**Background**
A brand of radio-control car parts wants a steering servo for 1/8 scale buggies, sold with its horn and drag link. Drivers need a complete replacement that bolts into the car and plugs into the receiver. A contract maker of small moulded and turned parts will build 20,000 a year.

**Goals**
- At 6 V: 0.95 N m at stall, 0.25 N m lasting, and 360 degrees a second unloaded.
- Hold a steady pull of 1 kg at the link.
- Steer 60 degrees each way from neutral with the link fitted. The servo itself turns 90 degrees each way.
- Survive a jammed wheel or a wrong command without damage to its position sensing or electronics.
- Weigh no more than 75 g with horn, link and mounting screws.
- Cost no more than 15 euros ex works.

**Constraints**
- The car's bay is a 41 x 20.5 mm opening in a plate, with M3 fixings on 50 x 10 mm centres. There is 30 mm of room below the mounting face and 23 mm above it, horn and screws included.
- The output must take standard 25-tooth horns, 5.9 mm across the spline, with an M3 centre screw.
- The link runs across the car to a bellcrank 3.5 mm thick with an M3 hole. Its top lies 5 mm above the mounting face. The link is 62 mm between centres, adjustable by 5 mm either way.
- The receiver supplies power and a 1 to 2 ms pulse through a three-way JR plug with 2.54 mm pitch, 150 mm from the servo.
- The car brings dust, vibration and splashes, but no immersion.
- The maker cannot grind bores below 3 mm. Assembly is by hand with small presses and screwdrivers, so parts must go in along straight lines.

**Design reasoning**

Heights are from the servo's underside. x runs along the case from its centre toward the output.

**What the steering asks**

1. **Load cases.** I put the link 19.3 mm from the output axis, so with the link square to the horn, stall pulls it with 0.95 / 0.0193 = 49 N. A lasting 1 kg needs 9.8 N x 19.3 mm = 0.19 N m, inside the 0.25 N m rating.

2. **Motor and ratio.** A brushed 16 x 15 mm motor turns at 16,000 rpm. Divided by 264, that is 61 rpm, or about 360 degrees a second. Through bridge and fuse it stalls at 5.45 mN m. At 0.9 efficiency a stage, 5.45 mN m x 264 x 0.66 = 0.95 N m.

**Fitting 264 to 1 into a 20.5 mm bay**

3. **Four spur stages.** Three stages would need 6.4 to 1 each. With a 12-tooth pinion at module 0.3 that means a 77-tooth wheel, 23 mm across, which is wider than the bay. I use three stages of 52/12 at module 0.3 and one of 39/12 at module 0.4. The largest gear is 16.1 mm across, in a room 16.9 mm wide at the seam. The pinions have a profile shift of +0.4, so 12 teeth are not undercut, and the wheels have -0.4, which keeps the centre distances standard.

4. **Three axes, not four.** Motor, middle and output axes lie 9.6 and 10.2 mm apart. With the gears' radii this fills about 36 of the 37.7 mm inside. A separate axis for the second gear would add up to 9.6 mm. It therefore runs above the motor, on a pin standing on a hood over the motor pinion. The hood's roof is cut back so that the first gear drops straight down its own pin. This leaves only 0.48 mm of plastic on one side of the rear pin's hole, and less at its lead-in, a weak spot that stays open: unless the wall is shown to hold the pressed pin, a metal plate must carry it.

5. **Gear materials follow the load.** The tooth force is 5.45 mN m / 1.8 mm = 3 N at the motor and 0.95 N m / 7.8 mm = 122 N at the output. The first two wheels are brass and run against free-cutting steel pinions. The last two meshes are case-hardened 16MnCr5; I estimate 1,180 and 1,560 MPa on their flanks at stall, still to be tested. The 2 mm bores that run on pins cannot be ground here, so they are reamed with 0.03 mm clearance. The third wheel's 4 mm bore can be ground.

6. **Pins.** Hardened 2 mm needle rollers are pressed 2 mm into the middle case and held at the top by the cover. The middle pin brings about 127 N to the cover at stall. A 4 mm brass bush spreads this over about 2.1 mm of full bearing length: 127 / (4 x 2.1) = 15 MPa. The bare pin would double it.

**Keeping the link's pull off the shaft**

7. **Link under the horn.** The ball hangs below the arm, its centre at 37.6 mm. The upper bearing's middle is at 37 mm, so the pull passes almost straight into it. A ball above the arm would put its screw head 26.7 mm above the mounting face, over the 23 mm limit.

8. **Bearings.** A 3 x 7 x 3 bearing sits in the deck and a sealed 5 x 11 x 4 in the cover. The output mesh pushes with 130 N, of which 85 N goes to the upper bearing and 45 N to the lower. The link's pull counts 3 percent more there, as the ball sits 0.6 mm above the bearing's middle. With the link square to the horn, the upper one sees up to 85 + 51 = 136 N. At 60 degrees left the link's lever is only 6.9 mm and its pull about 137 N, so this can rise to 85 + 142 = 227 N. A 5 x 9 x 3 bearing, with a static rating of about 170 N, would be overloaded by a third; this one is rated at about 280 N. It takes a turret 15 mm across and a horn 2 mm higher, which the room above allows.

9. **A brass shaft from drawn spline wire.** The cost aim decides this: the 25 teeth come with the bar and need no cutting. The gear seat with its flat is the weakest section carrying torque. Taken as a 4.23 mm round, it bears 16 x 950 / (3.14 x 4.23³) = 64 MPa in shear, and the mesh adds 45 N x 11.5 mm of bending, or 70 MPa. Brass teeth wear sooner than steel, so two M2 grub screws in the 7075 horn take up the spline's play.

10. **Neutral along the case.** At 60 degrees right the ball comes to x = 19.4 mm, and the link must cross the corner of the case, which ends at 20.25 mm. With the horn 2 mm lower it would run 0.9 mm into the cover. At its present height, and with the cover's top sloping down from x = 13.5 mm, the link's axis passes 10.6 mm from the centre of the end's 7.5 mm rounding. Less the link's own 2.65 mm, that leaves 0.5 mm. Turning neutral by 21.6 degrees would clear too, but 60 degrees would then move the far ball 19 mm one way and only 10 mm the other.

**Protecting the position sensor**

11. **Potentiometer and stop.** A 220-degree potentiometer sits directly under the shaft and grips its flat, so no gear play enters the reading. A lobe on the output gear meets a rib in the cover at 95 degrees each way, before the track ends. The rib stands outside the upper bearing, which passes it on the way to its seat. At stall the stop takes about 170 N on 2.2 mm², or 76 MPa on the plastic. A running motor strikes it harder: that blow must be worked out, and the rib widened if the plastic can't take it.

12. **Board.** It lies beside the motor, and is still bare in the model. It is to carry an H-bridge whose gates are interlocked, and a resettable fuse that holds 0.75 A and trips at 1.5 A. The lasting torque takes 0.45 A and stall takes 1.55 A.

**Case and link at 20,000 a year**

13. **Moulded case.** Milled aluminium would carry heat better, but each case would take machine time that the price does not allow. PA6-GF30 is moulded in three pieces with 0.5 degrees of draft. Seams at 2.6 and 23.3 mm open the electrics from below and the gears from above. Tongues locate the pieces, and four 2 x 28 mm screws clamp all three.

14. **Adjustable link.** One nylon moulding serves both ends. Its 2.6 mm hole is untapped, so the M3 turnbuckle forms a thread of either hand and is gripped without lock nuts. The turnbuckle is cold headed with rolled threads. The 5.8 mm balls snap through 5.4 mm mouths.

**Bought parts:** motor, potentiometer, bearings, needle rollers, screws, lock nut, and lead with plug.

**Leads**
- Three 1.2 mm cores leave through a rubber grommet at the lid's seam, with about 180 mm outside.
- Two 0.8 mm wires join board and motor.

**Order of assembly**
1. Press the motor pinion on its shaft and each wheel on its pinion.
2. Screw the motor under the deck. Press in the lower bearing and both pins.
3. Drop in the three gears, then the shaft with its upper bearing and output gear. Grease them.
4. Press the bush into the cover and fit the cover.
5. Solder potentiometer, motor wires and lead to the board on the bench. Set the rotor to the shaft's angle, push the set in from below, fix it with one screw and solder the motor tabs.
6. Close the lid with the four screws.
7. Build the link and screw it under the horn. Fit the horn at neutral, then tighten its M3 screw and the two grub screws.

For service, the four case screws free the lid, and one more screw the electrics; the motor wires are then unsoldered. The same four hold the gear cover, which must be kept shut by hand.

**Check against the brief**
- Stall torque 0.95 N m: not shown. The sum just reaches it, on an assumed 0.9 a stage, and only until the fuse opens or the controller throttles the motor; to be tested.
- Speed 360 degrees a second: 363 by calculation, but drag of only 1 percent of the motor's stall torque takes it below 360, so a miss is likely. A lower ratio would cost stall torque; the motor must be faster at the same torque.
- Lasting 0.25 N m: 0.45 A is within the fuse's holding current of 0.75 A, but that falls as the case warms; fuse and motor heating to be tested.
- 1 kg at the link: 0.19 N m, inside the lasting torque; to be tested with it.
- 60 degrees each way: met by calculation. With the far ball moving straight across the car, 60 degrees right moves it 17.5 mm and 60 degrees left 16 mm. The 0.5 mm between link and cover at full right lock is to be tried in a car. The link passes dead centre about 76 degrees left, and its pull at stall climbs steeply on the way there, so the transmitter's end points must stop at 60 degrees. A wrong command can pass them, so the controller needs that limit too while the link is fitted.
- 90 degrees each way: met without the link. With it, the link meets the cover at about 64 degrees right.
- Jam and wrong command: the stop is drawn and the fuse still to come; to be tested, since stall is only 0.05 A above the fuse's trip current. In the cold the fuse may stay closed, and a jammed servo then goes on making 6 V x 1.55 A = 9.3 W of heat. The controller is therefore to throttle the motor to 0.45 A, or 0.45 / 1.55 = 29 percent of full drive, once the potentiometer has shown it stalled for half a second. By then 9.3 W x 0.5 s = 4.7 J has gone in, which would warm even a single gram of copper by only 12 degrees. Full drive returns when the horn moves or is told to turn back. Heating by repeated stalls is to be tested.
- Mass: not shown. The estimate is 70 g of the 75 allowed, and the board's parts have no weights yet; to be weighed.
- Bay: the case fits, 40.5 x 19.7 mm. The grommet projects, so it goes in tilted, lead end first; to be tried.
- Fixings: met. The 4.4 mm slotted holes on 49.8 x 10 mm fit, and four M3 x 8 screws come with the servo, so none of the car's own need be reused.
- Room: met, 26.2 mm below and 22.8 mm above the mounting face.
- Horn spline, M3 screw and plug: met. The pulse reaches the board, whose controller and program are still to come.
- Link: length met. At 5 mm longer, 5 mm of thread remains in each end. The bellcrank's screw ends 4.8 mm below the mounting face, so the buyer must be asked whether the plate is open there.
- Receiver at 150 mm: met.
- Dust and splashes: to be tested. The seams have no gaskets, and need them if water gets in.
- Vibration and crash loads: to be tested, above all at the rear pin's thin wall and the upper bearing.
- 15 euros: not costed; part and assembly prices are needed before release. The moulded case, spline wire, brass early wheels and shared ball end serve it.
- Bore grinding and straight-line assembly: met.

The model that follows has a bare board and no controller program, so nothing yet fuses or throttles a stalled motor. That holds up its release.

design.py (build123d, millimetres) builds the pieces and their assembly, and ends with product, the parts list, where each made piece names the folder of its shop programs. Its other words: bodies: what moves as one, the first standing still; joins: how the copies of a body hold; joints: a tree, each at 0 in the pose drawn; holds_by: the pair that keeps a setting, or hand, or load; stops: copies that meet at the end of a range; couples: gears, screws, belts and cables; cables: drawn only; order: each copy with the way it comes from, and how far; show: about six seconds of the product at work; beside: lies by the product; part_of: the larger machine; yearly: how many are made in a year; spec: the ratings, loads, sizes and flows of such a product; turn: leaves its place by turning; drives: what moves each axis; tools: tool points with their payload. Part 1 of 2:

FILE: design.py
"""Standard-size RC car steering servo with metal gears, alloy horn and turnbuckle drag link."""
from math import acos, asin, copysign, cos, degrees, pi, radians, sin, tan

from build123d import *


# Case: lid, middle case and gear cover
CASE_L, CASE_W, CASE_R = 40.5, 19.7, 0.8  # at the seam, from where it tapers to the foot; standard servo bay 41 x 20.5
WALL, FOOT_WALL, DRAFT = 1.4, 1.15, 0.5
LID_H, LID_FLOOR, LID_EDGE_R = 2.6, 1.1, 0.3
SEAM_Z = 23.3
DECK_Z, DECK_TOP = 18.5, 20
SCREW_X, SCREW_Y, SCREW_D, SCREW_L = 17.5, 7.1, 2, 28  # four case screws from below
SCREW_HOLE, SCREW_PILOT = 2.2, 1.7
HEAD_BORE, HEAD_DEPTH = 4, 1.7
POST_R, LID_PAD_R = 2, 2.9
TONGUE_T, TONGUE_H, TONGUE_FROM, TONGUE_PLAY, TONGUE_DRAFT = 0.9, 0.8, 8.5, 0.05, 3
RIB_T, RIB_XS, RIB_Y, RIB_W, LID_POST_Y = 1.1, (1, 13), 7, 1.8, 6.5  # ribs over the board and posts under it
LEAD_IN, ROOT = 0.3, 0.2  # lead-in of seats; how far a rib or boss runs into its wall
EAR_SPAN, EAR_W, EAR_Z, EAR_T, EAR_R = 55, 19.2, 26.2, 2, 0.4
EAR_HOLE_X, EAR_HOLE_Y, EAR_HOLE_D, EAR_SLOT = 24.9, 5, 4.4, 2.5
GUSSET_T, GUSSET_L, GUSSET_ANGLE = 1, 3.7, 25
SHOULDER_Z, SHOULDER_REAR_Z, SHOULDER_FRONT_Z, SHOULDER_FROM, SHOULDER_TO = 36, 32.3, 33.3, -1, 14.5
PAD_Z, PAD_W, PAD_REAR, PAD_REAR_R, PAD_EDGE_R, PAD_FROM, PAD_FRONT = 36.6, 17.6, -14.7, 39, 1, 13.5, 19.9  # the front slopes down early, so that the link passes over it at full lock
WAVE_X, WAVE_RISE, WAVE_CREST, WAVE_HALF, GROOVE_W = -1.5, 1.3, 4.2, 7.2, 1.1
LABEL_FROM, LABEL_TO, LABEL_W, LABEL_DEPTH = -13.2, -2.4, 15.8, 0.2
PIT_X, PIT_Y, PIT_D, PIT_DEPTH = -4.3, 5.8, 2.2, 0.6
TURRET_D, TURRET_TOP_D, TURRET_Z, TURRET_HOLE = 15, 13.6, 40.2, 6.4  # under the horn
CEILING_Z, VAULT_Z, VAULT_W, VAULT_FROM, VAULT_TO, VAULT_BEVEL = 34.7, 35.1, 14.8, -15, -6.5, 1.6
REAR_CEILING_Z, FRONT_CEILING_Z, FRONT_CEILING_X = 31.3, 33.2, 16.8

# Gear train, (52/12)^3 x 39/12 = 264 : 1
OUT_X = 9.75
FINE, COARSE, PRESSURE_ANGLE, SHIFT, BACKLASH = 0.3, 0.4, 20, 0.4, 0.03
PINION_TEETH, WHEEL_TEETH, OUT_TEETH = 12, 52, 39
MID_X = OUT_X - COARSE * (PINION_TEETH + OUT_TEETH) / 2
MOTOR_X = MID_X - FINE * (PINION_TEETH + WHEEL_TEETH) / 2
STAGE, LAST_STAGE = WHEEL_TEETH / PINION_TEETH, OUT_TEETH / PINION_TEETH
PIN_D, PIN_BORE, MID_PIN_L, REAR_PIN_L, PIN_BOSS_D = 2, 2.03, 15.8, 9.8, 4.4  # DIN 5402 needle rollers
PIN_RELIEF, SEAT_BORE, PIN_ROOM = 2.1, 2.07, 0.25
MID_PIN_Z, MID_BOSS_Z, REAR_PIN_Z, REAR_BOSS_Z = 19.3, 21.3, 23.7, 25.7
BUSH_D, BUSH_L, BUSH_BOSS_D = 4, 2.6, 6.6  # spreads the middle pin's 127 N at stall over the cover's nylon, at 15 MPa
FLOAT, END_PLAY, STANDOFF, PRESS, EDGE = 0.05, 0.25, 0.2, 0.03, 0.15
PIN_PRESS, MOULDED_PRESS, MOULDED_SLIP = 0.02, 0.04, 0.03  # on the diameter: pins, bush and lower bearing are pressed in, and the cover slips on
WHEEL_T, WHEEL_BORE, THIRD_WHEEL_T, THIRD_WHEEL_BORE = 1.2, 3, 2, 4
FIRST_L, SECOND_L, THIRD_L = 5.8, 4, 5.4
FIRST_Z, SECOND_Z = MID_BOSS_Z + FLOAT, REAR_BOSS_Z + FLOAT
THIRD_Z, BUSH_Z = FIRST_Z + FIRST_L + FLOAT, MID_BOSS_Z + FIRST_L + THIRD_L + END_PLAY
MOTOR_PINION_Z, MOTOR_PINION_L, MOTOR_PINION_BORE = 20.4, 2.4, 2
HOOD_Z, HOOD_T, HOOD_D, HOOD_ROOF_D, HOOD_OPEN, HOOD_CLEAR = 23.1, 1.4, 7.4, 4.8, 0.8, 0.15
OUT_GEAR_Z, OUT_GEAR_T, OUT_HUB_D = 29.7, 2.6, 6.2
OUT_GEAR_BORE, OUT_GEAR_FLAT = 4.5, 1.95  # a D bore on a knurled seat; its flat, from the axis, lies under the stop lobe
THROW, TRAVEL, STOP_ANGLE = 60, 90, 95  # each way from neutral: full steering lock, the servo's own travel, its end stops
STOP_R, STOP_INNER_R, STOP_GAP = 7.1, 5.9, 0.2  # the upper bearing passes inside the stop rib

# Output shaft and its bearings
LOW_BEARING, LOW_BEARING_Z, LOW_BOSS_D = (3, 7, 3), 18, 9.4  # 683
TOP_BEARING, TOP_BEARING_Z, RING_RELIEF = (5, 11, 4), 35, 9.2  # MR115-2RS, whose seals shut the turret
SHAFT_Z, SHAFT_D, SHAFT_TOP, SHAFT_EDGE, SHAFT_PLAY = 13.6, 3.8, 45.5, 0.1, 0.2
JOURNAL_SLIP, JOURNAL_PRESS = 0.01, 0.005  # the shaft slips into the lower bearing (g6); the upper one is pressed on it (k5)
NOSE_D, NOSE_L = 5.2, 0.7  # the horn is screwed down on it
FLAT_ACROSS, FLAT_L = 2.5, 3.8
SPLINE_TEETH, SPLINE_D, SPLINE_ROOT_D, SPLINE_TIP, SPLINE_FOOT, SPLINE_PLAY = 25, 5.9, 5.3, 0.18, 0.52, 0.05  # Futaba 25T spline
SHAFT_TAP, SHAFT_DRILL = 5, 6.2
M3, M3_PITCH, M3_CORE = 3, 0.5, 2.5

# Motor, potentiometer and board
MOTOR_D, MOTOR_L, MOTOR_BOSS_D, MOTOR_BOSS_H, MOTOR_SHAFT_D = 16, 15, 5, 1.2, 2
MOTOR_SCREW_Y, MOTOR_SCREW_D, MOTOR_SCREW_L, MOTOR_SCREW_HOLE, MOTOR_TAP = 5.5, 1.6, 3, 1.8, 2.5
MOTOR_TAB_X, MOTOR_TAB_Y, MOTOR_TAB = 5, 2, (0.3, 1.5, 1.3)
MOTOR_WELL_D = MOTOR_BOSS_D + MOULDED_SLIP  # at its mouth; the draft closes it to 0.01 on the boss's end, which sets the first mesh
SPOT_D, SPOT_DEPTH, SEAT_PLAY, SPIGOT_PLAY = 3.5, 0.3, 0.06, 0.1
POT_D, POT_H, POT_Z, POT_SPIGOT_D, POT_SPIGOT_H = 12, 5, 12, 6, 0.7
POT_ROTOR_D, POT_ROTOR_H, POT_FLOOR, WIPER_GRIP = 4.6, 4.6, 0.3, 0.04  # the rotor grips the shaft's D end without play
POT_LUG_X, POT_LUG_W, POT_LUG_T, POT_SCREW_L, POT_PILOT_DEPTH = -8.2, 4, 1, 10, 5.7
BOARD_Z, BOARD_T, BOARD_FROM, BOARD_TO, BOARD_W, BOARD_R = 8, 0.8, -1.5, 15.2, 16.4, 0.6
BOARD_TAB_TO, BOARD_TAB_W, BOARD_PLAY = 18, 9.2, 0.1
LEG_D, LEG_L, BOARD_HOLE = 0.7, 4.8, 0.9
POT_LEGS = [(OUT_X + dx, 4.9) for dx in (-2.5, 0, 2.5)]
LEAD_PADS = [(13, y) for y in (-2, 0, 2)]
MOTOR_PADS = [(-0.2, side * 4.6) for side in (1, -1)]
BOARD_SCREW = (OUT_X + POT_LUG_X, 0)

# Lead, grommet and plug
WIRE_D, MOTOR_WIRE_D = 1.2, 0.8
NOTCH_W, NOTCH_H, BOOT_SQUEEZE, LEAD_GRIP = 5.6, 3, 0.2, 0.1  # the last two a side
BOOT_FLANGE_W, BOOT_FLANGE_H, BOOT_FLANGE_T, BOOT_INNER_T, BOOT_END, BOOT_R = 7.6, 4.4, 1.4, 1, 26, 0.8
BOOT_FLARE_L = 1.5
PLUG_L, PLUG_W, PLUG_T, PLUG_PITCH = 14.5, 7.9, 2.6, 2.54  # JR servo plug
PLUG_GRIP_L, PLUG_GRIP_W, PLUG_GRIP_T, PLUG_BEVEL = 4, 8.8, 3.6, 0.5
CONTACT_W, CONTACT_FROM, CONTACT_TO, PLUG_MOUTH, HEADER_PIN = 1.6, 2, 13.5, 1, 0.64
WINDOW_X, WINDOW, LATCH_X, LATCH_SLIT = 7.6, (1.4, 1.8, 1.3), 5.5, (3, 0.2, 0.6)

# Horn
HORN_ANGLE = 10.3  # from the case's length
NEUTRAL = 0  # the horn's angle on the spline, from the shaft's flats: along the case, so that the link steers nearly alike both ways
HORN_Z, HUB_D, HUB_H, HUB_EDGE = 40.6, 11.8, 6.7, 0.25
ARM_Z, ARM_T, TIP_R = 0.9, 3.5, 3.3
LINK_HOLE, TIP_HOLE = 19.3, 23.6
CREST_TIP_R, CREST_ANGLE, CREST_X, CREST_BLEND_R, CREST_BLEND = 2.9, 1.7, 12, 16, 35  # outline of the arm's top, inside the bevel
SOCKET_D, SOCKET_MOUTH, CHIP_ROOM = SPLINE_ROOT_D + SPLINE_PLAY, 6.2, 0.5
HORN_HOLE, HORN_SCREW_L, GRUB_L = 3.2, 6, 2.5
GRUB_D, GRUB_Z = 2, 2.7

# Drag link
LINK_L, LINK_HEADING, LINK_DROOP = 62, 99, 11
BALL_D, BALL_BORE, BALL_FACE, BALL_FOOT, BALL_NECK_D, BALL_FLANGE_D, BALL_FLANGE_T = 5.8, 3.1, 2.3, 3.9, 4.1, 5.5, 0.8
BALL_SCREW_L, BELLCRANK_SCREW_L, BELLCRANK_T = 10, 16, 3.5  # the car's bellcrank goes between the far ball and its nut
EYE_D, EYE_T, EYE_EDGE_R, EYE_BLEND_R, EYE_FLARE = 9.4, 3.4, 0.7, 7, 6.1
EYE_PLAY, EYE_MOUTH = 0.1, 5.4  # the nylon snaps over its ball, and then swivels freely
SHANK_D, SHANK_FROM, SHANK_TO, SHANK_RAMP, SHANK_EDGE, NECK_W, NECK_L = 5.3, 7.4, 16, 0.5, 0.2, 5.2, 8.4
SHANK_CORE, SHANK_PILOT = 10.5, 2.6  # untapped: the rod forms its own thread, which grips it
ROD_L, ROD_PLAIN, ROD_STEP_D, ROD_STEP_L, ROD_COLLAR_D, ROD_COLLAR_L, TOMMY_D, ROD_EDGE = 45, 13, 3.6, 7.6, 5, 5.2, 1.5, 0.3
MARK_X, MARK_W, MARK_D, ROD_TURN = -1.7, 0.4, 4.6, -50  # the groove marks the right-hand thread

# Screw heads: diameter, height, height of the rim, diameter of the crown
BUTTON_M3, PAN_M3, PAN_M1_6, PAN_TAPPING, FLANGED = (5.7, 1.65, 0.25, 2.8), (5.6, 2.4, 1.08, 3.2), (3.2, 1.3, 0.58, 2), (3.8, 1.66, 0.96, 2.6), (6.2, 1.9, 0.5, 3.4)
MACHINE_SCREW_L, END_CHAMFER = 8, 0.12

UP = (Align.CENTER, Align.CENTER, Align.MIN)
DOWN = (Align.CENTER, Align.CENTER, Align.MAX)
SLOPE = tan(radians(DRAFT))
FOOT_L, FOOT_W = (size - 2 * SLOPE * (SEAM_Z - LID_H) for size in (CASE_L, CASE_W))
CORNERS = [(sx * SCREW_X, sy * SCREW_Y) for sx in (-1, 1) for sy in (-1, 1)]
EAR_TOP = EAR_Z + EAR_T
SPLINE_Z = TOP_BEARING_Z + TOP_BEARING[2] + FLOAT
OUT_GEAR_L = TOP_BEARING_Z - OUT_GEAR_Z
POT_FLAT = FLAT_ACROSS - LOW_BEARING[0] / 2
SHAFT_FLATS = [(POT_FLAT, SHAFT_Z, SHAFT_Z + FLAT_L), (OUT_GEAR_FLAT + PRESS / 2, OUT_GEAR_Z, TOP_BEARING_Z)]
SOCKET_DEPTH = SHAFT_TOP - HORN_Z
BOOT_WALL = (FOOT_L / 2 - FOOT_WALL, FOOT_L / 2)


def level(z):
    return Plane.XY.offset(z)


def polar(r, angle):
    return r * cos(radians(angle)), r * sin(radians(angle))


def tip_diameter(module, teeth, shift):
    return module * (teeth + 2 + 2 * shift)


def gear_outline(module, teeth, shift):
    """Involute spur teeth, the first on +X."""
    alpha = radians(PRESSURE_ANGLE)
    pitch, tip = module * teeth / 2, tip_diameter(module, teeth, shift) / 2
    base, root = pitch * cos(alpha), tip - 2.25 * module
    start = max(base, root)
    thickness = module * (pi / 2 + 2 * shift * tan(alpha)) - BACKLASH

    def half(r):
        roll = acos(min(base / r, 1))
        return degrees(thickness / (2 * pitch) + tan(alpha) - alpha - tan(roll) + roll)

    step = 360 / teeth
    with BuildSketch() as outline:
        with BuildLine(mode=Mode.PRIVATE) as tooth:
            for side in (-1, 1):
                ThreePointArc(*[polar(r, side * half(r)) for r in (start, (start + tip) / 2, tip)])
                if root < start:
                    Line(polar(root, side * half(root)), polar(start, side * half(start)))
            ThreePointArc(polar(tip, -half(tip)), (tip, 0), polar(tip, half(tip)))
            ThreePointArc(polar(root, half(root)), polar(root, step / 2), polar(root, step - half(root)))
        make_face([edge.rotate(Axis.Z, k * step) for k in range(teeth) for edge in tooth.edges()])
    return outline.sketch


def turned_outline(points):
    """Half section (radius, height) of a round piece."""
    with BuildSketch(Plane.XZ) as section:
        Polygon(*points, align=None)
    return section.sketch


def case_outline(z, length, width):
    with BuildSketch(level(z)) as outline:
        RectangleRounded(length, width, CASE_R)
    return outline.sketch


def case_room(z, length, width, wall, post_r, depth):
    """The drafted room inside a case piece, from its mouth at z, between four corner posts."""
    with BuildPart() as hollow:
        with BuildSketch(level(z)):
            Rectangle(length - 2 * wall, width - 2 * wall)
            with GridLocations(2 * (SCREW_X + post_r), 2 * (SCREW_Y + post_r), 2, 2):
                RectangleRounded(4 * post_r, 4 * post_r, post_r, mode=Mode.SUBTRACT)
        extrude(amount=depth)
        draft(hollow.faces().filter_by(Plane.XY, reverse=True), level(z), copysign(DRAFT, depth))
    return hollow.part


def rib_places(inner_y):
    return Locations(*[(x, side * (inner_y + RIB_W / 2)) for x in RIB_XS for side in (-1, 1)])


def make_lid():
    with BuildPart() as lid:
        extrude(case_outline(0, FOOT_L, FOOT_W), LID_H)
        fillet(lid.edges().group_by(Axis.Z)[0], LID_EDGE_R)
        add(case_room(LID_H, FOOT_L, FOOT_W, FOOT_WALL, LID_PAD_R, LID_FLOOR - LID_H), mode=Mode.SUBTRACT)
        # Tongues that enter the middle case between its corner posts
        inside = FOOT_W / 2 - FOOT_WALL
        with BuildSketch(level(LID_FLOOR)):
            with GridLocations(0, 2 * inside - TONGUE_T, 1, 2):
                Rectangle(2 * (SCREW_X - LID_PAD_R), TONGUE_T)
        extrude(amount=LID_H - LID_FLOOR)
        with BuildSketch(level(LID_H)):
            with GridLocations(0, 2 * inside - TONGUE_T - TONGUE_PLAY, 1, 2):
                Rectangle(2 * (SCREW_X - POST_R - TONGUE_PLAY), TONGUE_T - TONGUE_PLAY)
        extrude(amount=TONGUE_H, taper=TONGUE_DRAFT)
        # Posts that back the board up under its ribs
        with BuildSketch(level(LID_FLOOR)):
            with rib_places(LID_POST_Y):
                Rectangle(RIB_T, RIB_W)
        extrude(amount=BOARD_Z - BOARD_PLAY - LID_FLOOR, taper=DRAFT)
        # Counterbores of the case screws, and the lower half of the grommet's notch
        with Locations(*CORNERS):
            Cylinder(HEAD_BORE / 2, HEAD_DEPTH, align=UP, mode=Mode.SUBTRACT)
            Cylinder(SCREW_HOLE / 2, LID_H, align=UP, mode=Mode.SUBTRACT)
        with Locations((FOOT_L / 2, 0, LID_H)):
            Box(4 * WALL, NOTCH_W, NOTCH_H, mode=Mode.SUBTRACT)
    return lid.part


def motor_well():
    """The hole that centres the motor's boss and runs on up into the hood."""
    with BuildPart() as well:
        with Locations((MOTOR_X, 0, DECK_Z)):
            Cone(MOTOR_WELL_D / 2, MOTOR_WELL_D / 2 - SLOPE * (HOOD_Z - DECK_Z), HOOD_Z - DECK_Z, align=UP)
    return well.part


def make_middle_case():
    well = motor_well()
    with BuildPart() as case:
        extrude(case_outline(LID_H, FOOT_L, FOOT_W), SEAM_Z - LID_H)
        draft(case.faces().filter_by(Plane.XY, reverse=True), level(LID_H), -DRAFT)
        add(case_room(LID_H, FOOT_L, FOOT_W, FOOT_WALL, POST_R, DECK_Z - LID_H), mode=Mode.SUBTRACT)
        add(case_room(SEAM_Z, CASE_L, CASE_W, WALL, POST_R, DECK_TOP - SEAM_Z), mode=Mode.SUBTRACT)
        # Tongues that enter the gear cover beside its corner posts, each on a pad
        length, inside = SCREW_X - POST_R - TONGUE_FROM, CASE_W / 2 - WALL
        with BuildSketch(level(DECK_TOP)):
            with GridLocations(2 * TONGUE_FROM + length + ROOT, 2 * inside - TONGUE_T, 2, 2):
                Rectangle(length + ROOT, TONGUE_T + ROOT)
        extrude(amount=SEAM_Z - DECK_TOP, taper=DRAFT)
        with BuildSketch(level(SEAM_Z)):
            with GridLocations(2 * TONGUE_FROM + length, 2 * inside - TONGUE_T - TONGUE_PLAY, 2, 2):
                Rectangle(length - 2 * TONGUE_PLAY, TONGUE_T - TONGUE_PLAY)
        extrude(amount=TONGUE_H, taper=TONGUE_DRAFT)
        # Ribs that the board lies against
        with BuildSketch(level(DECK_Z)):
            with rib_places(RIB_Y):
                Rectangle(RIB_T, RIB_W)
        extrude(amount=BOARD_Z + BOARD_T - DECK_Z, taper=DRAFT)
        # Hood over the motor pinion, open toward the first wheel; it carries the rear gear pin
        with Locations((MOTOR_X, 0, DECK_TOP)):
            Cone(HOOD_D / 2, HOOD_D / 2 - 2 * SLOPE * (HOOD_Z + HOOD_T - DECK_TOP), HOOD_Z + HOOD_T - DECK_TOP, align=UP)
            with Locations((HOOD_OPEN, 0, 0)):
                Box(HOOD_D / 2, HOOD_D, HOOD_Z + HOOD_T - DECK_TOP, align=(Align.MIN, Align.CENTER, Align.MIN), mode=Mode.SUBTRACT)
        with Locations((MOTOR_X, 0, HOOD_Z)):
            Cylinder(HOOD_ROOF_D / 2, HOOD_T, align=UP)
            Cylinder(PIN_BOSS_D / 2, REAR_BOSS_Z - HOOD_Z, align=UP)
        add(well, mode=Mode.SUBTRACT)
        # The roof is cut back, so that the first gear drops straight down its pin
        with Locations((MID_X, 0, HOOD_Z)):
            Cylinder(tip_diameter(FINE, WHEEL_TEETH, -SHIFT) / 2 + HOOD_CLEAR, REAR_BOSS_Z - HOOD_Z, align=UP, mode=Mode.SUBTRACT)
        with Locations((MOTOR_X, 0, DECK_TOP)):
            with GridLocations(0, 2 * MOTOR_SCREW_Y, 1, 2):
                Cylinder(MOTOR_SCREW_HOLE / 2, DECK_TOP - DECK_Z, align=DOWN, mode=Mode.SUBTRACT)
                Cylinder(SPOT_D / 2, SPOT_DEPTH, align=DOWN, mode=Mode.SUBTRACT)
        with Locations((MID_X, 0, DECK_TOP)):
            Cylinder(PIN_BOSS_D / 2, MID_BOSS_Z - DECK_TOP, align=UP)
        for x, top, floor in ((MID_X, MID_BOSS_Z, MID_PIN_Z), (MOTOR_X, REAR_BOSS_Z, REAR_PIN_Z)):
            with Locations((x, 0, top)):
                CounterSinkHole((PIN_D - PIN_PRESS) / 2, PIN_D / 2 + LEAD_IN, top - floor, 90)
        # Seat of the lower bearing; the potentiometer's spigot enters it from below
        seat_top = LOW_BEARING_Z + LOW_BEARING[2]
        with Locations((OUT_X, 0, POT_Z + POT_H)):
            Cylinder(LOW_BOSS_D / 2, seat_top - POT_Z - POT_H, align=UP)
        with Locations((OUT_X, 0, seat_top)):
            CounterSinkHole((LOW_BEARING[1] - MOULDED_PRESS) / 2, LOW_BEARING[1] / 2 + LEAD_IN, LOW_BEARING[2], 90)
            Hole((POT_SPIGOT_D + SPIGOT_PLAY) / 2, seat_top - POT_Z - POT_H)
        with Locations((*BOARD_SCREW, POT_Z + POT_LUG_T)):
            height = DECK_Z - POT_Z - POT_LUG_T
            Cone(POT_LUG_W / 2 - 2 * SLOPE * height, POT_LUG_W / 2, height, align=UP)
            Cylinder(SCREW_PILOT / 2, POT_PILOT_DEPTH, align=UP, mode=Mode.SUBTRACT)
        # Screw holes, cored from both ends
        half = (SEAM_Z - LID_H) / 2
        with Locations(*[Pos(x, y, LID_H + half) * Rot(flip, 0, 0) for x, y in CORNERS for flip in (0, 180)]):
            Cone(SCREW_HOLE / 2, SCREW_HOLE / 2 + SLOPE * half, half, align=UP, mode=Mode.SUBTRACT)
        with Locations((FOOT_L / 2, 0, LID_H)):
            Box(4 * WALL, NOTCH_W, NOTCH_H, mode=Mode.SUBTRACT)
    return case.part


def pad_outline(z, shift, end):
    """A raised pad of the gear cover, from the wavy groove to x = end."""
    x, half = WAVE_X + shift, PAD_W / 2
    with BuildSketch(level(z)) as outline:
        with BuildLine():
            Spline([(x + WAVE_RISE * (k % 2), y) for k, y in enumerate((-WAVE_HALF, -WAVE_CREST, 0, WAVE_CREST, WAVE_HALF))], tangents=[(0.5, 1), (-0.5, 1)])
            Polyline((x, WAVE_HALF), (x, half), (end, half), (end, -half), (x, -half), (x, -WAVE_HALF))
        make_face()
    return outline.sketch


def cover_skin():
    """The gear cover's outside, solid."""
    base = SHOULDER_REAR_Z - ROOT
    with BuildPart() as rear_pad:
        extrude(pad_outline(base, 0, -CASE_L / 2), PAD_Z - base, dir=(0, 0, 1))
        axis_x = PAD_REAR + PAD_REAR_R
        with BuildSketch(Plane.XZ) as ramp:
            Polygon((axis_x, base), (axis_x, PAD_Z), (PAD_REAR, PAD_Z), (PAD_REAR - PAD_Z + base, base), align=None)
            fillet(ramp.vertices().group_by(Axis.Y)[-1].sort_by(Axis.X)[0], PAD_EDGE_R)
        revolve(axis=Axis((axis_x, 0, 0), (0, 0, 1)), mode=Mode.INTERSECT)
    with BuildPart() as front_pad:
        extrude(pad_outline(base, GROOVE_W, CASE_L / 2), PAD_Z - base, dir=(0, 0, 1))
        with BuildSketch(Plane.XZ):
            with BuildLine():
                TangentArc((PAD_FROM, PAD_Z), (PAD_FRONT, SHOULDER_FRONT_Z), tangent=(1, 0))
                Polyline((PAD_FRONT, SHOULDER_FRONT_Z), (PAD_FRONT, base), (WAVE_X, base), (WAVE_X, PAD_Z), (PAD_FROM, PAD_Z))
            make_face()
        extrude(amount=CASE_W, both=True, mode=Mode.INTERSECT)
    with BuildPart() as skin:
        extrude(case_outline(EAR_Z, CASE_L, CASE_W), PAD_Z - EAR_Z, taper=DRAFT)
        with BuildSketch(Plane.XZ):
            with BuildLine():
                TangentArc((SHOULDER_FROM, SHOULDER_Z), (-CASE_L / 2, SHOULDER_REAR_Z), tangent=(-1, 0))
                TangentArc((SHOULDER_TO, SHOULDER_Z), (CASE_L / 2, SHOULDER_FRONT_Z), tangent=(1, 0))
                Line((SHOULDER_FROM, SHOULDER_Z), (SHOULDER_TO, SHOULDER_Z))
                Polyline((-CASE_L / 2, SHOULDER_REAR_Z), (-CASE_L / 2, SEAM_Z), (CASE_L / 2, SEAM_Z), (CASE_L / 2, SHOULDER_FRONT_Z))
            make_face()
        extrude(amount=CASE_W, both=True, mode=Mode.INTERSECT)
        extrude(case_outline(SEAM_Z, CASE_L, CASE_W), EAR_Z - SEAM_Z)
        add([rear_pad.part, front_pad.part])
        with Locations((OUT_X, 0, CEILING_Z)):
            Cone(TURRET_D / 2, TURRET_TOP_D / 2, TURRET_Z - CEILING_Z, align=UP)
        # Ears, with slotted holes and a gusset between them
        with BuildSketch(level(EAR_Z)):
            RectangleRounded(EAR_SPAN, EAR_W, EAR_R)
            with GridLocations(2 * EAR_HOLE_X, 2 * EAR_HOLE_Y, 2, 2):
                Circle(EAR_HOLE_D / 2, mode=Mode.SUBTRACT)
            with GridLocations(EAR_SPAN, 2 * EAR_HOLE_Y, 2, 2):
                Rectangle(EAR_HOLE_D, EAR_SLOT, mode=Mode.SUBTRACT)
        extrude(amount=EAR_T)
        with BuildSketch(Plane.XZ):
            with Locations((0, EAR_TOP)):
                Trapezoid(CASE_L + 2 * GUSSET_L, (GUSSET_L + ROOT) * tan(radians(GUSSET_ANGLE)), GUSSET_ANGLE, align=(Align.CENTER, Align.MIN))
        extrude(amount=GUSSET_T / 2, both=True)
        # Label recess and its two pits
        with Locations(((LABEL_FROM + LABEL_TO) / 2, 0, PAD_Z)):
            Box(LABEL_TO - LABEL_FROM, LABEL_W, LABEL_DEPTH, align=DOWN, mode=Mode.SUBTRACT)
        with Locations(*[(PIT_X, side * PIT_Y, PAD_Z) for side in (-1, 1)]):
            Cylinder(PIT_D / 2, LABEL_DEPTH + PIT_DEPTH, align=DOWN, mode=Mode.SUBTRACT)
    return skin.part


def make_gear_cover():
    end = CASE_L / 2 - WALL
    with BuildPart() as room:
        add(case_room(SEAM_Z, CASE_L, CASE_W, WALL, POST_R, VAULT_Z - SEAM_Z))
        with BuildSketch(Plane.XZ):
            with BuildLine():
                TangentArc((SHOULDER_FROM, CEILING_Z), (-end, REAR_CEILING_Z), tangent=(-1, 0))
                Polyline((-end, REAR_CEILING_Z), (-end, SEAM_Z), (end, SEAM_Z), (end, FRONT_CEILING_Z), (FRONT_CEILING_X, CEILING_Z), (SHOULDER_FROM, CEILING_Z))
            make_face()
        extrude(amount=CASE_W, both=True, mode=Mode.INTERSECT)
        # Vault under the rear pad, which keeps its wall even
        with BuildSketch(Plane.XZ):
            Polygon((VAULT_FROM, REAR_CEILING_Z), (VAULT_TO + ROOT, REAR_CEILING_Z), (VAULT_TO, VAULT_Z),
                    (VAULT_FROM + VAULT_BEVEL, VAULT_Z), (VAULT_FROM, VAULT_Z - VAULT_BEVEL), align=None)
        extrude(amount=VAULT_W / 2, both=True)
    with BuildPart() as cover:
        add(cover_skin())
        add(room.part, mode=Mode.SUBTRACT)
        # Bosses for the middle pin's bush and for the upper end of the rear pin
        rear_face = REAR_BOSS_Z + SECOND_L + END_PLAY
        for x, boss_d, face, hole_d, floor in (
            (MID_X, BUSH_BOSS_D, BUSH_Z + FLOAT, BUSH_D - MOULDED_PRESS, BUSH_Z + BUSH_L),
            (MOTOR_X, PIN_BOSS_D, rear_face, PIN_D + MOULDED_SLIP, REAR_PIN_Z + REAR_PIN_L + PIN_ROOM),
        ):
            with Locations((x, 0, face)):
                Cone(boss_d / 2 - EDGE, boss_d / 2, VAULT_Z + ROOT - face, align=UP)
                Cylinder(hole_d / 2, floor - face, align=UP, mode=Mode.SUBTRACT)
                Cone(hole_d / 2 + LEAD_IN, hole_d / 2, LEAD_IN, align=UP, mode=Mode.SUBTRACT)
        # Rib whose ends the output gear's lobe meets before the potentiometer's track ends
        stop_z = OUT_GEAR_Z + OUT_GEAR_T + SHAFT_PLAY + STOP_GAP
        with BuildSketch(Plane((OUT_X, 0, stop_z))):
            Circle(STOP_R)
            Circle(STOP_INNER_R, mode=Mode.SUBTRACT)
            for side in (-1, 1):
                with Locations(Rot(0, 0, side * (STOP_ANGLE + 90)) * Pos(OUT_HUB_D / 2, 0)):
                    Rectangle(STOP_R, 2 * STOP_R, align=(Align.MIN, Align.CENTER), mode=Mode.INTERSECT)
        extrude(amount=CEILING_Z - stop_z)
        # Seat of the upper bearing, relieved over its inner ring
        seat_l, seat_r = TOP_BEARING_Z + TOP_BEARING[2] + SHAFT_PLAY - CEILING_Z, (TOP_BEARING[1] + MOULDED_SLIP) / 2
        with Locations((OUT_X, 0, CEILING_Z)):
            Cylinder(seat_r, seat_l, align=UP, mode=Mode.SUBTRACT)
            Cone(seat_r + LEAD_IN, seat_r, LEAD_IN, align=UP, mode=Mode.SUBTRACT)
            Cylinder(RING_RELIEF / 2, seat_l + EDGE, align=UP, mode=Mode.SUBTRACT)
            Cylinder(TURRET_HOLE / 2, TURRET_Z - CEILING_Z, align=UP, mode=Mode.SUBTRACT)
        # Pilot holes of the case screws, cored up to the ceiling
        for x, y in CORNERS:
            depth = (FRONT_CEILING_Z if x > 0 else REAR_CEILING_Z) - SEAM_Z
            with Locations((x, y, SEAM_Z)):
                Cone(SCREW_PILOT / 2 + SLOPE * depth / 2, SCREW_PILOT / 2 - SLOPE * depth / 2, depth, align=UP, mode=Mode.SUBTRACT)
                Cone(SCREW_HOLE / 2, SCREW_PILOT / 2, 2 * LEAD_IN, align=UP, mode=Mode.SUBTRACT)
    return cover.part


def make_pin_bush():
    """Its lower face takes the third gear's end thrust"""
    r, R = PIN_BORE / 2, BUSH_D / 2
    with BuildPart() as bush:
        revolve(turned_outline([(r + LEAD_IN, 0), (R, 0), (R, BUSH_L - EDGE), (R - EDGE, BUSH_L), (r, BUSH_L), (r, LEAD_IN)]), Axis.Z)
    return bush.part


def lead_slot(x, flare=0):
    with BuildSketch(Plane.YZ.offset(x)) as slot:
        SlotOverall(3 * WIRE_D + 2 * (flare - LEAD_GRIP), WIRE_D + 2 * (flare - LEAD_GRIP))
    return slot.sketch


def lead_way():
    """The grommet's slot, flared at the outer end, where the lead is pushed in."""
    start = BOOT_WALL[0] - BOOT_INNER_T
    with BuildPart() as way:
        extrude(lead_slot(start), BOOT_END - start)
        loft([lead_slot(BOOT_END - BOOT_FLARE_L), lead_slot(BOOT_END, LEAD_IN)])
    return way.part


def make_grommet():
    """As moulded, along X at its place in the case wall: the case squeezes its neck, and its slot grips the lead."""
    (inner, outer), way = BOOT_WALL, lead_way()
    with BuildPart() as grommet:
        for start, length, width, height, radius in (
            (inner - BOOT_INNER_T, BOOT_INNER_T - FLOAT, BOOT_FLANGE_W, NOTCH_H, BOOT_R / 2),  # inner flange
            (outer, BOOT_FLANGE_T, BOOT_FLANGE_W, BOOT_FLANGE_H, BOOT_R),
            (outer, BOOT_END - outer, NOTCH_W, NOTCH_H, BOOT_R),
        ):
            with BuildSketch(Plane.YZ.offset(start)):
                RectangleRounded(width, height, radius)
            extrude(amount=length)
        with BuildSketch(Plane.YZ.offset(inner - FLOAT)):
            Rectangle(NOTCH_W + 2 * BOOT_SQUEEZE, NOTCH_H + 2 * BOOT_SQUEEZE)
        extrude(amount=FOOT_WALL + FLOAT)
        add(way, mode=Mode.SUBTRACT)
    return grommet.part


def spur_wheel(module, teeth, shift, width, bore):
    with BuildPart() as wheel:
        extrude(gear_outline(module, teeth, shift), width)
        with Locations((0, 0, width)):
            CounterSinkHole(bore / 2, bore / 2 + EDGE, width, 90)
    return wheel.part


def cluster_pinion(module, length, seat, wheel_bore, thin_seat):
    """A pinion that runs on a gear pin, with the knurled press seat for its wheel below the teeth."""
    r = (wheel_bore + PRESS) / 2
    with BuildPart() as pinion:
        revolve(turned_outline([(0, 0), (r - EDGE, 0), (r, EDGE), (r, seat), (0, seat)]), Axis.Z)
        extrude(level(seat) * gear_outline(module, PINION_TEETH, SHIFT), length - seat)
        Cylinder(PIN_BORE / 2, length, align=UP, mode=Mode.SUBTRACT)
        # The wheel presses its seat in: a thin one is relieved inside; a thick one is reamed wider, closes to a running fit, and has a lead-in for the pin
        if thin_seat:
            Cylinder(PIN_RELIEF / 2, seat, align=UP, mode=Mode.SUBTRACT)
        else:
            Cylinder(SEAT_BORE / 2, seat, align=UP, mode=Mode.SUBTRACT)
            Cone(PIN_BORE / 2 + LEAD_IN, PIN_BORE / 2, LEAD_IN, align=UP, mode=Mode.SUBTRACT)
    return pinion.part


def make_motor_pinion():
    return spur_wheel(FINE, PINION_TEETH, SHIFT, MOTOR_PINION_L, MOTOR_PINION_BORE)


def make_wheel():
    return spur_wheel(FINE, WHEEL_TEETH, -SHIFT, WHEEL_T, WHEEL_BORE)


def make_third_wheel():
    return spur_wheel(FINE, WHEEL_TEETH, -SHIFT, THIRD_WHEEL_T, THIRD_WHEEL_BORE)


def make_first_pinion():
    return cluster_pinion(FINE, FIRST_L, WHEEL_T, WHEEL_BORE, thin_seat=True)


def make_second_pinion():
    return cluster_pinion(FINE, SECOND_L, WHEEL_T, WHEEL_BORE, thin_seat=True)


def make_third_pinion():
    return cluster_pinion(COARSE, THIRD_L, THIRD_WHEEL_T + STANDOFF, THIRD_WHEEL_BORE, thin_seat=False)


def d_outline(z, d, flat):
    """A round with one flat, that far from its axis on +X."""
    with BuildSketch(level(z)) as outline:
        Circle(d / 2)
        with Locations((flat, 0)):
            Rectangle(d, d, align=(Align.MIN, Align.CENTER), mode=Mode.SUBTRACT)
    return outline.sketch


def make_output_gear():
    """Its hub bears on the upper bearing's inner ring; the lobe on +X is the end stop, which the D bore clocks to the shaft."""
    with BuildPart() as gear:
        extrude(gear_outline(COARSE, OUT_TEETH, -SHIFT), OUT_GEAR_T)
        Cylinder(OUT_HUB_D / 2, OUT_GEAR_L, align=UP)
        with BuildSketch():
            Circle(STOP_R)
            Rectangle(STOP_R, OUT_HUB_D, align=(Align.MIN, Align.CENTER), mode=Mode.INTERSECT)
        extrude(amount=CEILING_Z - SHAFT_PLAY - STOP_GAP - OUT_GEAR_Z)
        extrude(d_outline(0, OUT_GEAR_BORE, OUT_GEAR_FLAT), OUT_GEAR_L, mode=Mode.SUBTRACT)
    return gear.part


def spline_points(play=0, turn=0):
    """Corners of the 25-tooth spline, a tooth at that angle; with play, of its socket."""
    corners = [(SPLINE_ROOT_D, -SPLINE_FOOT), (SPLINE_D, -SPLINE_TIP), (SPLINE_D, SPLINE_TIP), (SPLINE_ROOT_D, SPLINE_FOOT)]
    return [polar((d + play) / 2, turn + 360 * k / SPLINE_TEETH + degrees((width + copysign(play / 2, width)) / (d + play)))
            for k in range(SPLINE_TEETH) for d, width in corners]


def shaft_outline():
    """Radius and height of the output shaft's turned steps, each with a lead-in, from its lower end to the spline."""
    journal, shank, seat, top = (d / 2 for d in (LOW_BEARING[0] - JOURNAL_SLIP, SHAFT_D, OUT_GEAR_BORE + PRESS, TOP_BEARING[0] + JOURNAL_PRESS))
    shoulder = LOW_BEARING_Z + LOW_BEARING[2]
    return [(journal - LEAD_IN, SHAFT_Z), (journal, SHAFT_Z + LEAD_IN), (journal, shoulder),
            (shank - SHAFT_EDGE, shoulder), (shank, shoulder + SHAFT_EDGE), (shank, OUT_GEAR_Z),
            (seat, OUT_GEAR_Z + seat - shank), (seat, TOP_BEARING_Z),
            (top - SHAFT_EDGE, TOP_BEARING_Z), (top, TOP_BEARING_Z + SHAFT_EDGE), (top, SPLINE_Z)]


def make_output_shaft():
    """At its height in the case."""
    with BuildPart() as shaft:
        revolve(turned_outline([(0, SHAFT_Z), *shaft_outline(), (0, SPLINE_Z)]), Axis.Z)
        with BuildSketch(level(SPLINE_Z)):
            Polygon(*spline_points(turn=NEUTRAL), align=None)
        extrude(amount=SHAFT_TOP - NOSE_L - SPLINE_Z)
        with Locations((0, 0, SHAFT_TOP)):
            Cylinder(NOSE_D / 2, NOSE_L, align=DOWN)
            Hole(M3_CORE / 2, SHAFT_DRILL)
            Hole(M3 / 2, SHAFT_TAP)
        # Flats for the potentiometer and for the output gear, on one side
        for x, start, end in SHAFT_FLATS:
            with Locations((x, 0, start)):
                Box(SPLINE_D, SPLINE_D, end - start, align=(Align.MIN, Align.CENTER, Align.MIN), mode=Mode.SUBTRACT)
    return shaft.part


def make_board():
    """At its place in plan, underside on z = 0; its tab reaches between two corner posts."""
    with BuildPart() as board:
        with BuildSketch() as plan:
            with Locations((BOARD_FROM, 0)):
                Rectangle(BOARD_TO - BOARD_FROM, BOARD_W, align=(Align.MIN, Align.CENTER))
                Rectangle(BOARD_TAB_TO - BOARD_FROM, BOARD_TAB_W, align=(Align.MIN, Align.CENTER))
            fillet(plan.vertices(), BOARD_R)
            with Locations(*POT_LEGS, *LEAD_PADS, *MOTOR_PADS):
                Circle(BOARD_HOLE / 2, mode=Mode.SUBTRACT)
            with Locations(BOARD_SCREW):
                Circle(SCREW_HOLE / 2, mode=Mode.SUBTRACT)
        extrude(amount=BOARD_T)
    return board.part


def arm_flank():
    """Direction, from +X, in which the arm's straight side faces."""
    return degrees(acos((HUB_D / 2 - TIP_R) / TIP_HOLE))


def crest(out):
    """One edge of the arm's top, moved outward: the tip's tangent point, the blend's start, its centre and its end."""
    normal = 90 - CREST_ANGLE
    nx, ny = polar(1, normal)
    run = (TIP_HOLE - CREST_X) / ny
    tip = (TIP_HOLE + (CREST_TIP_R + out) * nx, (CREST_TIP_R + out) * ny)
    start = (tip[0] - run * ny, tip[1] + run * nx)
    centre = (start[0] + (CREST_BLEND_R - out) * nx, start[1] + (CREST_BLEND_R - out) * ny)
    dx, dy = polar(CREST_BLEND_R - out, normal - CREST_BLEND)
    return tip, start, centre, (centre[0] - dx, centre[1] - dy)


def crest_outline(z, out):
    tip, start, _, end = crest(out)
    with BuildSketch(level(z)) as outline:
        with BuildLine() as edge:
            Line(tip, start)
            RadiusArc(start, end, CREST_BLEND_R - out)
            Line(end, (0, end[1]))
            mirror(about=Plane.XZ)
            Line((0, end[1]), (0, -end[1]))
            ThreePointArc(tip, (TIP_HOLE + CREST_TIP_R + out, 0), (tip[0], -tip[1]))
        make_face()
    return outline.sketch


def make_horn():
    """Hub's underside on z = 0, arm along +X."""
    arm_top, flank = ARM_Z + ARM_T, arm_flank()
    (hx, hy), (tx, ty) = polar(HUB_D / 2, flank), polar(TIP_R, flank)
    with BuildPart() as bevel:
        extrude(crest_outline(arm_top, 0), -ARM_T, dir=(0, 0, 1))
        sides = bevel.faces().filter_by(lambda face: abs(face.normal_at().Z) < 0.1 and face.center().X > HUB_D / 2)
        draft(sides, level(arm_top), 45)
    with BuildPart() as horn:
        with BuildSketch(level(ARM_Z)):
            Polygon((hx, -hy), (TIP_HOLE + tx, -ty), (TIP_HOLE + tx, ty), (hx, hy), align=None)
            with Locations((TIP_HOLE, 0)):
                Circle(TIP_R)
        extrude(amount=ARM_T)
        add(bevel.part, mode=Mode.INTERSECT)
        r = HUB_D / 2
        revolve(turned_outline([(0, 0), (r, 0), (r, HUB_H - HUB_EDGE), (r - HUB_EDGE, HUB_H), (0, HUB_H)]), Axis.Z)
        # Splined socket; the broach stops short of the floor, which seats on the shaft's nose
        Cylinder(SOCKET_D / 2, SOCKET_DEPTH, align=UP, mode=Mode.SUBTRACT)
        with BuildSketch():
            Polygon(*spline_points(SPLINE_PLAY), align=None)
        extrude(amount=SOCKET_DEPTH - CHIP_ROOM, mode=Mode.SUBTRACT)
        Cone(SOCKET_MOUTH / 2, 0, SOCKET_MOUTH / 2, align=UP, mode=Mode.SUBTRACT)
        Hole(HORN_HOLE / 2)
        with Locations((LINK_HOLE, 0), (TIP_HOLE, 0)):
            Hole(M3 / 2)
        with Locations((0, 0, GRUB_Z)):
            Cylinder(GRUB_D / 2, 2 * HUB_D, rotation=(90, 0, 0), mode=Mode.SUBTRACT)
    return horn.part


def make_ball():
    """Pivot ball, centre at the origin, flange below."""
    r, neck, flange_top = BALL_D / 2, BALL_NECK_D / 2, BALL_FLANGE_T - BALL_FOOT
    waist = (r * r - neck * neck) ** 0.5
    with BuildPart() as ball:
        with BuildSketch(Plane.XZ):
            with BuildLine():
                ThreePointArc((neck, waist), (r, 0), (neck, -waist))
                Polyline((neck, -waist), (neck, flange_top), (BALL_FLANGE_D / 2, flange_top), (BALL_FLANGE_D / 2, -BALL_FOOT),
                         (BALL_BORE / 2, -BALL_FOOT), (BALL_BORE / 2, BALL_FACE), (neck, BALL_FACE), (neck, waist))
            make_face()
        revolve(axis=Axis.Z)
    return ball.part


def eye_lip():
    """Height at which the spherical seat ends in a mouth."""
    return ((BALL_D + EYE_PLAY) ** 2 - EYE_MOUTH**2) ** 0.5 / 2


def eye_room():
    """Half section of the spherical seat with its two flared mouths."""
    r, mouth, lip = (BALL_D + EYE_PLAY) / 2, EYE_MOUTH / 2, eye_lip()
    with BuildSketch(Plane.XZ) as section:
        with BuildLine():
            ThreePointArc((mouth, -lip), (r, 0), (mouth, lip))
            Polyline((mouth, lip), (EYE_FLARE / 2, EYE_T / 2), (0, EYE_T / 2), (0, -EYE_T / 2), (EYE_FLARE / 2, -EYE_T / 2), (mouth, -lip))
        make_face()
    return section.sketch


def shank_core():
    """The drafted hole in a ball end's shank, with its lead-in."""
    with BuildPart() as core:
        with Locations(Plane.YZ.offset(SHANK_TO)):
            Cone(SHANK_PILOT / 2 - SLOPE * SHANK_CORE, SHANK_PILOT / 2, SHANK_CORE, align=DOWN)
            Cone(M3 / 2 - LEAD_IN, M3 / 2, LEAD_IN, align=DOWN)
    return core.part


def make_ball_end():
    """Ball centre at the origin, shank along +X."""
    core = shank_core()
    with BuildPart() as end:
        with BuildSketch() as plan:
            Circle(EYE_D / 2)
            Rectangle(NECK_L, NECK_W, align=(Align.MIN, Align.CENTER))
            fillet(plan.vertices().filter_by(lambda v: 1 < v.X < EYE_D / 2), EYE_BLEND_R)
        extrude(amount=EYE_T / 2, both=True)
        fillet(end.edges().filter_by(lambda e: abs(e.center().Z) > 1 and e.center().X < NECK_L - ROOT), EYE_EDGE_R)
        with BuildSketch():
            Polygon((SHANK_FROM - SHANK_RAMP, 0), (SHANK_TO, 0), (SHANK_TO, SHANK_D / 2 - SHANK_EDGE), (SHANK_TO - SHANK_EDGE, SHANK_D / 2),
                    (SHANK_FROM, SHANK_D / 2), (SHANK_FROM - SHANK_RAMP, EYE_T / 2 - ROOT), align=None)
        revolve(axis=Axis.X)
        revolve(eye_room(), Axis.Z, mode=Mode.SUBTRACT)
        add(core, mode=Mode.SUBTRACT)
    return end.part


def make_left_ball_end():
    """The same moulding: its plain hole takes the thread of either hand."""
    return make_ball_end()


def rod_half(thread_d):
    """Half of the turnbuckle's outline (radius, distance from its middle)."""
    collar, step, plain, end = (length / 2 for length in (ROD_COLLAR_L, ROD_STEP_L, ROD_PLAIN, ROD_L))
    return [(ROD_COLLAR_D / 2, collar - ROD_EDGE), (ROD_COLLAR_D / 2 - ROD_EDGE, collar), (ROD_STEP_D / 2, collar), (ROD_STEP_D / 2, step - ROD_EDGE),
            (M3 / 2, step + ROD_EDGE), (M3 / 2, plain), (thread_d / 2, plain + ROD_EDGE), (thread_d / 2, end - ROD_EDGE), (thread_d / 2 - ROD_EDGE, end), (0, end)]


def make_turnbuckle():
    """Along Z about its middle; right-hand thread below, left-hand above."""
    half = rod_half(M3)
    with BuildPart() as rod:
        revolve(turned_outline([(r, -z) for r, z in half[::-1]] + half), Axis.Z)
        with BuildSketch(Plane.XZ):
            with Locations((MARK_D / 2, MARK_X)):
                Rectangle(1, MARK_W, align=(Align.MIN, Align.CENTER))
        revolve(axis=Axis.Z, mode=Mode.SUBTRACT)
        Cylinder(TOMMY_D / 2, 2 * ROD_COLLAR_D, rotation=(0, 90, 0), mode=Mode.SUBTRACT)
    return rod.part


# Bought parts
def make_motor():
    """Front face on z = 0."""
    with BuildPart() as motor:
        Cylinder(MOTOR_D / 2, MOTOR_L, align=DOWN)
        fillet(motor.edges().filter_by(GeomType.CIRCLE), 0.5)
        Cylinder(MOTOR_BOSS_D / 2, MOTOR_BOSS_H, align=UP)
        with Locations((0, 0, MOTOR_BOSS_H)):
            Hole((MOTOR_SHAFT_D + SEAT_PLAY) / 2, MOTOR_L)
        with GridLocations(0, 2 * MOTOR_SCREW_Y, 1, 2):
            Hole(MOTOR_SCREW_D / 2, MOTOR_TAP)
        with Locations(*[(MOTOR_TAB_X, side * MOTOR_TAB_Y, -MOTOR_L) for side in (-1, 1)]):
            Box(*MOTOR_TAB, align=DOWN)
    return motor.part


def make_motor_shaft():
    """With a knurled end for the pinion."""
    knurl_z, inner_end = MOTOR_PINION_Z - DECK_Z, MOTOR_BOSS_H - MOTOR_L + FLOAT
    with BuildPart() as shaft:
        with Locations((0, 0, knurl_z)):
            Cylinder(MOTOR_SHAFT_D / 2, knurl_z - inner_end, align=DOWN)
            Cylinder((MOTOR_SHAFT_D + PRESS) / 2, MOTOR_PINION_L, align=UP)
        chamfer(shaft.edges().sort_by(Axis.Z)[-1], EDGE)
    return shaft.part


def make_potentiometer():
    """Underside on z = 0, with a spigot, three legs, and a fixing lug whose foot stands on the board."""
    with BuildPart() as pot:
        Cylinder(POT_D / 2, POT_H, align=UP)
        Cylinder(POT_SPIGOT_D / 2, POT_H + POT_SPIGOT_H, align=UP)
        with BuildSketch():
            SlotCenterPoint((POT_LUG_X / 2, 0), (POT_LUG_X, 0), POT_LUG_W)
        extrude(amount=POT_LUG_T)
        with Locations((POT_LUG_X, 0)):
            Cylinder(POT_LUG_W / 2, POT_Z - BOARD_Z - BOARD_T, align=DOWN)
            Hole(SCREW_HOLE / 2)
        with Locations(*[(x - OUT_X, y) for x, y in POT_LEGS]):
            Cylinder(LEG_D / 2, LEG_L, align=DOWN)
        with Locations((0, 0, POT_H + POT_SPIGOT_H)):
            Hole((POT_ROTOR_D + SEAT_PLAY) / 2, POT_H + POT_SPIGOT_H - POT_FLOOR)
    return pot.part


def make_wiper():
    """The potentiometer's rotor, with a D bore that is a light press on the shaft, and a lead-in."""
    bottom = POT_FLOOR + SEAT_PLAY / 2
    with BuildPart() as wiper:
        with Locations((0, 0, bottom)):
            Cylinder(POT_ROTOR_D / 2, POT_ROTOR_H, align=UP)
        extrude(d_outline(bottom, LOW_BEARING[0] - WIPER_GRIP, POT_FLAT - WIPER_GRIP / 2), POT_ROTOR_H, mode=Mode.SUBTRACT)
        chamfer(wiper.faces().sort_by(Axis.Z)[-1].inner_wires()[0].edges(), LEAD_IN)
    return wiper.part


def ring(inside, outside, width):
    with BuildPart() as piece:
        Cylinder(outside / 2, width, align=UP)
        Hole(inside / 2)
    return piece.part


def make_inner_ring(bore, outside, width):
    return ring(bore, bore + (outside - bore) * 0.3, width)


def make_outer_ring(bore, outside, width):
    """With its balls and cage."""
    r, R, shield = bore / 2 + (outside - bore) * 0.15 + 0.02, outside / 2, outside / 2 - (outside - bore) * 0.15
    with BuildPart() as piece:
        revolve(turned_outline([(r, 0.3), (shield, 0.3), (shield, 0), (R, 0), (R, width), (shield, width), (shield, width - 0.3), (r, width - 0.3)]), Axis.Z)
    return piece.part


def make_pin(d, length):
    with BuildPart() as pin:
        Cylinder(d / 2, length, align=UP)
        chamfer(pin.edges().filter_by(GeomType.CIRCLE), EDGE)
    return pin.part


def make_screw(d, length, head_d, head_h, rim, crown_d, key=None, point=0.0):
    """A round-headed screw with a hexagon socket for that key, or else a cross recess."""
    tip = [(d / 2, point - length), (0.1 * d, -length)] if point else [(d / 2, END_CHAMFER * d - length), (d / 2 - END_CHAMFER * d, -length)]
    with BuildPart() as screw:
        with BuildSketch(Plane.XZ):
            with BuildLine():
                Polyline((crown_d / 2, head_h), (0, head_h), (0, -length), *tip[::-1], (d / 2, 0), (head_d / 2, 0), (head_d / 2, rim))
                RadiusArc((crown_d / 2, head_h), (head_d / 2, rim), 0.6 * head_d)
            make_face()
        revolve(axis=Axis.Z)
        with BuildSketch(level(head_h)):
            if key:
                RegularPolygon(key / 2, 6, major_radius=False)
            else:
                Rectangle(0.55 * head_d, 0.22 * d)
                Rectangle(0.22 * d, 0.55 * head_d)
        extrude(amount=-0.65 * head_h, mode=Mode.SUBTRACT)
    return screw.part


def make_tapping_screw(length):
    return make_screw(SCREW_D, length, *PAN_TAPPING, point=0.8 * SCREW_D)


def make_button_screw(length):
    return make_screw(M3, length, *BUTTON_M3, key=2)

def make_grub_screw():
    with BuildPart() as screw:
        Cylinder(GRUB_D / 2, GRUB_L, align=DOWN)
        chamfer(screw.edges().sort_by(Axis.Z)[0], END_CHAMFER * GRUB_D)
        with BuildSketch():
            RegularPolygon(0.45, 6, major_radius=False)
        extrude(amount=-1.1, mode=Mode.SUBTRACT)
    return screw.part


def make_lock_nut():
    with BuildPart() as nut:
        with BuildSketch():
            RegularPolygon(2.75, 6, major_radius=False)
        extrude(amount=2.4)
        revolve(turned_outline([(0, 0), (2.75, 0), (3.2, 0.35), (3.2, 2.05), (2.75, 2.4), (0, 2.4)]), Axis.Z, mode=Mode.INTERSECT)
        Cylinder(2.6, 4, align=UP)
        fillet(nut.edges().sort_by(Axis.Z)[-1], 0.5)
        Hole(M3 / 2)
    return nut.part


def contact_places():
    return Locations(*[(0, k * PLUG_PITCH, 0) for k in (-1, 0, 1)])


def make_plug():
    """Lead's end at the origin, sockets toward +X; two bevelled edges key it."""
    with BuildPart() as plug:
        with BuildSketch(Plane.YZ) as section:
            Rectangle(PLUG_W, PLUG_T)
            chamfer(section.vertices().group_by(Axis.Y)[0], PLUG_BEVEL)
        extrude(amount=PLUG_L)
        with BuildSketch(Plane.YZ):
            RectangleRounded(PLUG_GRIP_W, PLUG_GRIP_T, PLUG_BEVEL)
        extrude(amount=PLUG_GRIP_L)
        with contact_places():
            Box(2 * CONTACT_TO, CONTACT_W, CONTACT_W, mode=Mode.SUBTRACT)
            Box(2 * PLUG_L, PLUG_MOUTH, PLUG_MOUTH, mode=Mode.SUBTRACT)
            with Locations((WINDOW_X, 0, PLUG_T / 2)):
                Box(*WINDOW, mode=Mode.SUBTRACT)
            with Locations(*[(LATCH_X, side * CONTACT_W / 2, PLUG_T / 2) for side in (-1, 1)]):
                Box(*LATCH_SLIT, mode=Mode.SUBTRACT)
    return plug.part


def make_contact():
    with BuildPart() as contact:
        with Locations((CONTACT_TO, 0, 0)):
            Box(CONTACT_TO - CONTACT_FROM, CONTACT_W, CONTACT_W, align=(Align.MAX, Align.CENTER, Align.CENTER))
            Box(CONTACT_TO - CONTACT_FROM, HEADER_PIN, HEADER_PIN, mode=Mode.SUBTRACT)
    return contact.part


# Places
SHAFT_ANGLE = HORN_ANGLE - NEUTRAL
OUTPUT = Pos(OUT_X, 0, 0) * Rot(0, 0, SHAFT_ANGLE)
HORN = Pos(OUT_X, 0, HORN_Z) * Rot(0, 0, HORN_ANGLE)
NEAR_BALL = HORN * Pos(LINK_HOLE, 0, ARM_Z - BALL_FOOT)
LINK = Pos(NEAR_BALL.position) * Rot(0, 0, LINK_HEADING) * Rot(0, LINK_DROOP, 0)
FAR_EYE = LINK * Pos(LINK_L, 0, 0)
FAR_BALL = FAR_EYE * Rot(0, -LINK_DROOP, 0)
PLUG = Pos(0.3, 79, 25.6) * Rot(0, 0, 39) * Rot(0, -34, 0) * Rot(-62, 0, 0)
HALF_TOOTH = Rot(0, 0, 180 / PINION_TEETH)
THIRD_TURN, SECOND_TURN, FIRST_TURN, ROTOR_TURN = (Rot(0, 0, -SHAFT_ANGLE * LAST_STAGE * (-STAGE) ** k) for k in range(4))
GRUB_SEAT = SPLINE_D / 2 + GRUB_L


def lying(x, y, heading, length):
    lean = degrees(asin((FLANGED[0] / 2 - M3 / 2) / length))
    return Pos(x, y, FLANGED[0] / 2 * cos(radians(lean))) * Rot(0, 0, heading) * Rot(0, -90 + lean, 0)


def along(place, direction):
    return list((place * Pos(*direction)).position - place.position)


# The lead's run: a point, its direction, and the way from the orange core to the brown one
LEAD_RUN = [
    ((BOOT_END + 0.5, 0, LID_H), (1, 0, 0), (0, 1, 0)),
    ((33, 2.2, 2.2), (4, 3, 0), (-0.4, 0.4, -0.8)),
    ((37.2, 10, 2), (0.2, 1, 0), (-0.1, 0, -1)),
    ((35.8, 21, 2), (-0.3, 1, 0), (0, 0, -1)),
    ((28.4, 43, 2), (-0.28, 1, 0), (0, 0, -1)),
    ((23.5, 61, 2), (-0.4, 1, 0), (0, 0, -1)),
    ((15, 69.3, 2.6), (-1, 0.05, 0), (0, 0, -1)),
    ((5, 65.8, 2), (-1, -0.4, 0), (0, 0, -1)),
    ((-4, 63.3, 2), (-1, 0.2, 0), (0, 0, -1)),
    ((-13, 68.5, 2), (-1, 0.7, 0), (0, 0, -1)),
    ((-24, 76, 3), (-1, 0.6, 0.3), (-0.3, -0.3, -1)),
    ((-33, 80, 10), (-0.4, 0, 1), (-0.4, -1, 0)),
    ((-30.5, 79, 20.5), (0.8, 0, 0.7), (-0.3, -1, 0.4)),
    ((-23, 77.3, 22.9), (1, -0.2, 0), (-0.2, -0.6, 0.8)),
    ((-13.2, 75, 21.4), (1, -0.1, -0.15), (0, -0.6, 0.8)),
    ((-6.3, 75.6, 21.3), (1, 0.3, 0.3), (0, -0.6, 0.8)),
]


def lead_core(k):
    """Way of one core (-1 orange, 0 red, 1 brown) from its pad on the board to its contact in the plug."""
    x, y = LEAD_PADS[k + 1]
    way = [((x, y, BOARD_Z), (0, 0, -1)), ((BOOT_WALL[0] - BOOT_INNER_T, k * WIRE_D, LID_H), (1, 0, 0))]
    for point, direction, across in LEAD_RUN:
        ahead, side = Vector(direction).normalized(), Vector(across)
        way.append((Vector(point) + (side - ahead * side.dot(ahead)).normalized() * k * WIRE_D, ahead))
    way.append(((PLUG * Pos(CONTACT_FROM, -k * PLUG_PITCH, 0)).position, along(PLUG, (1, 0, 0))))
    return [["case", list(point), list(direction)] for point, direction in way]
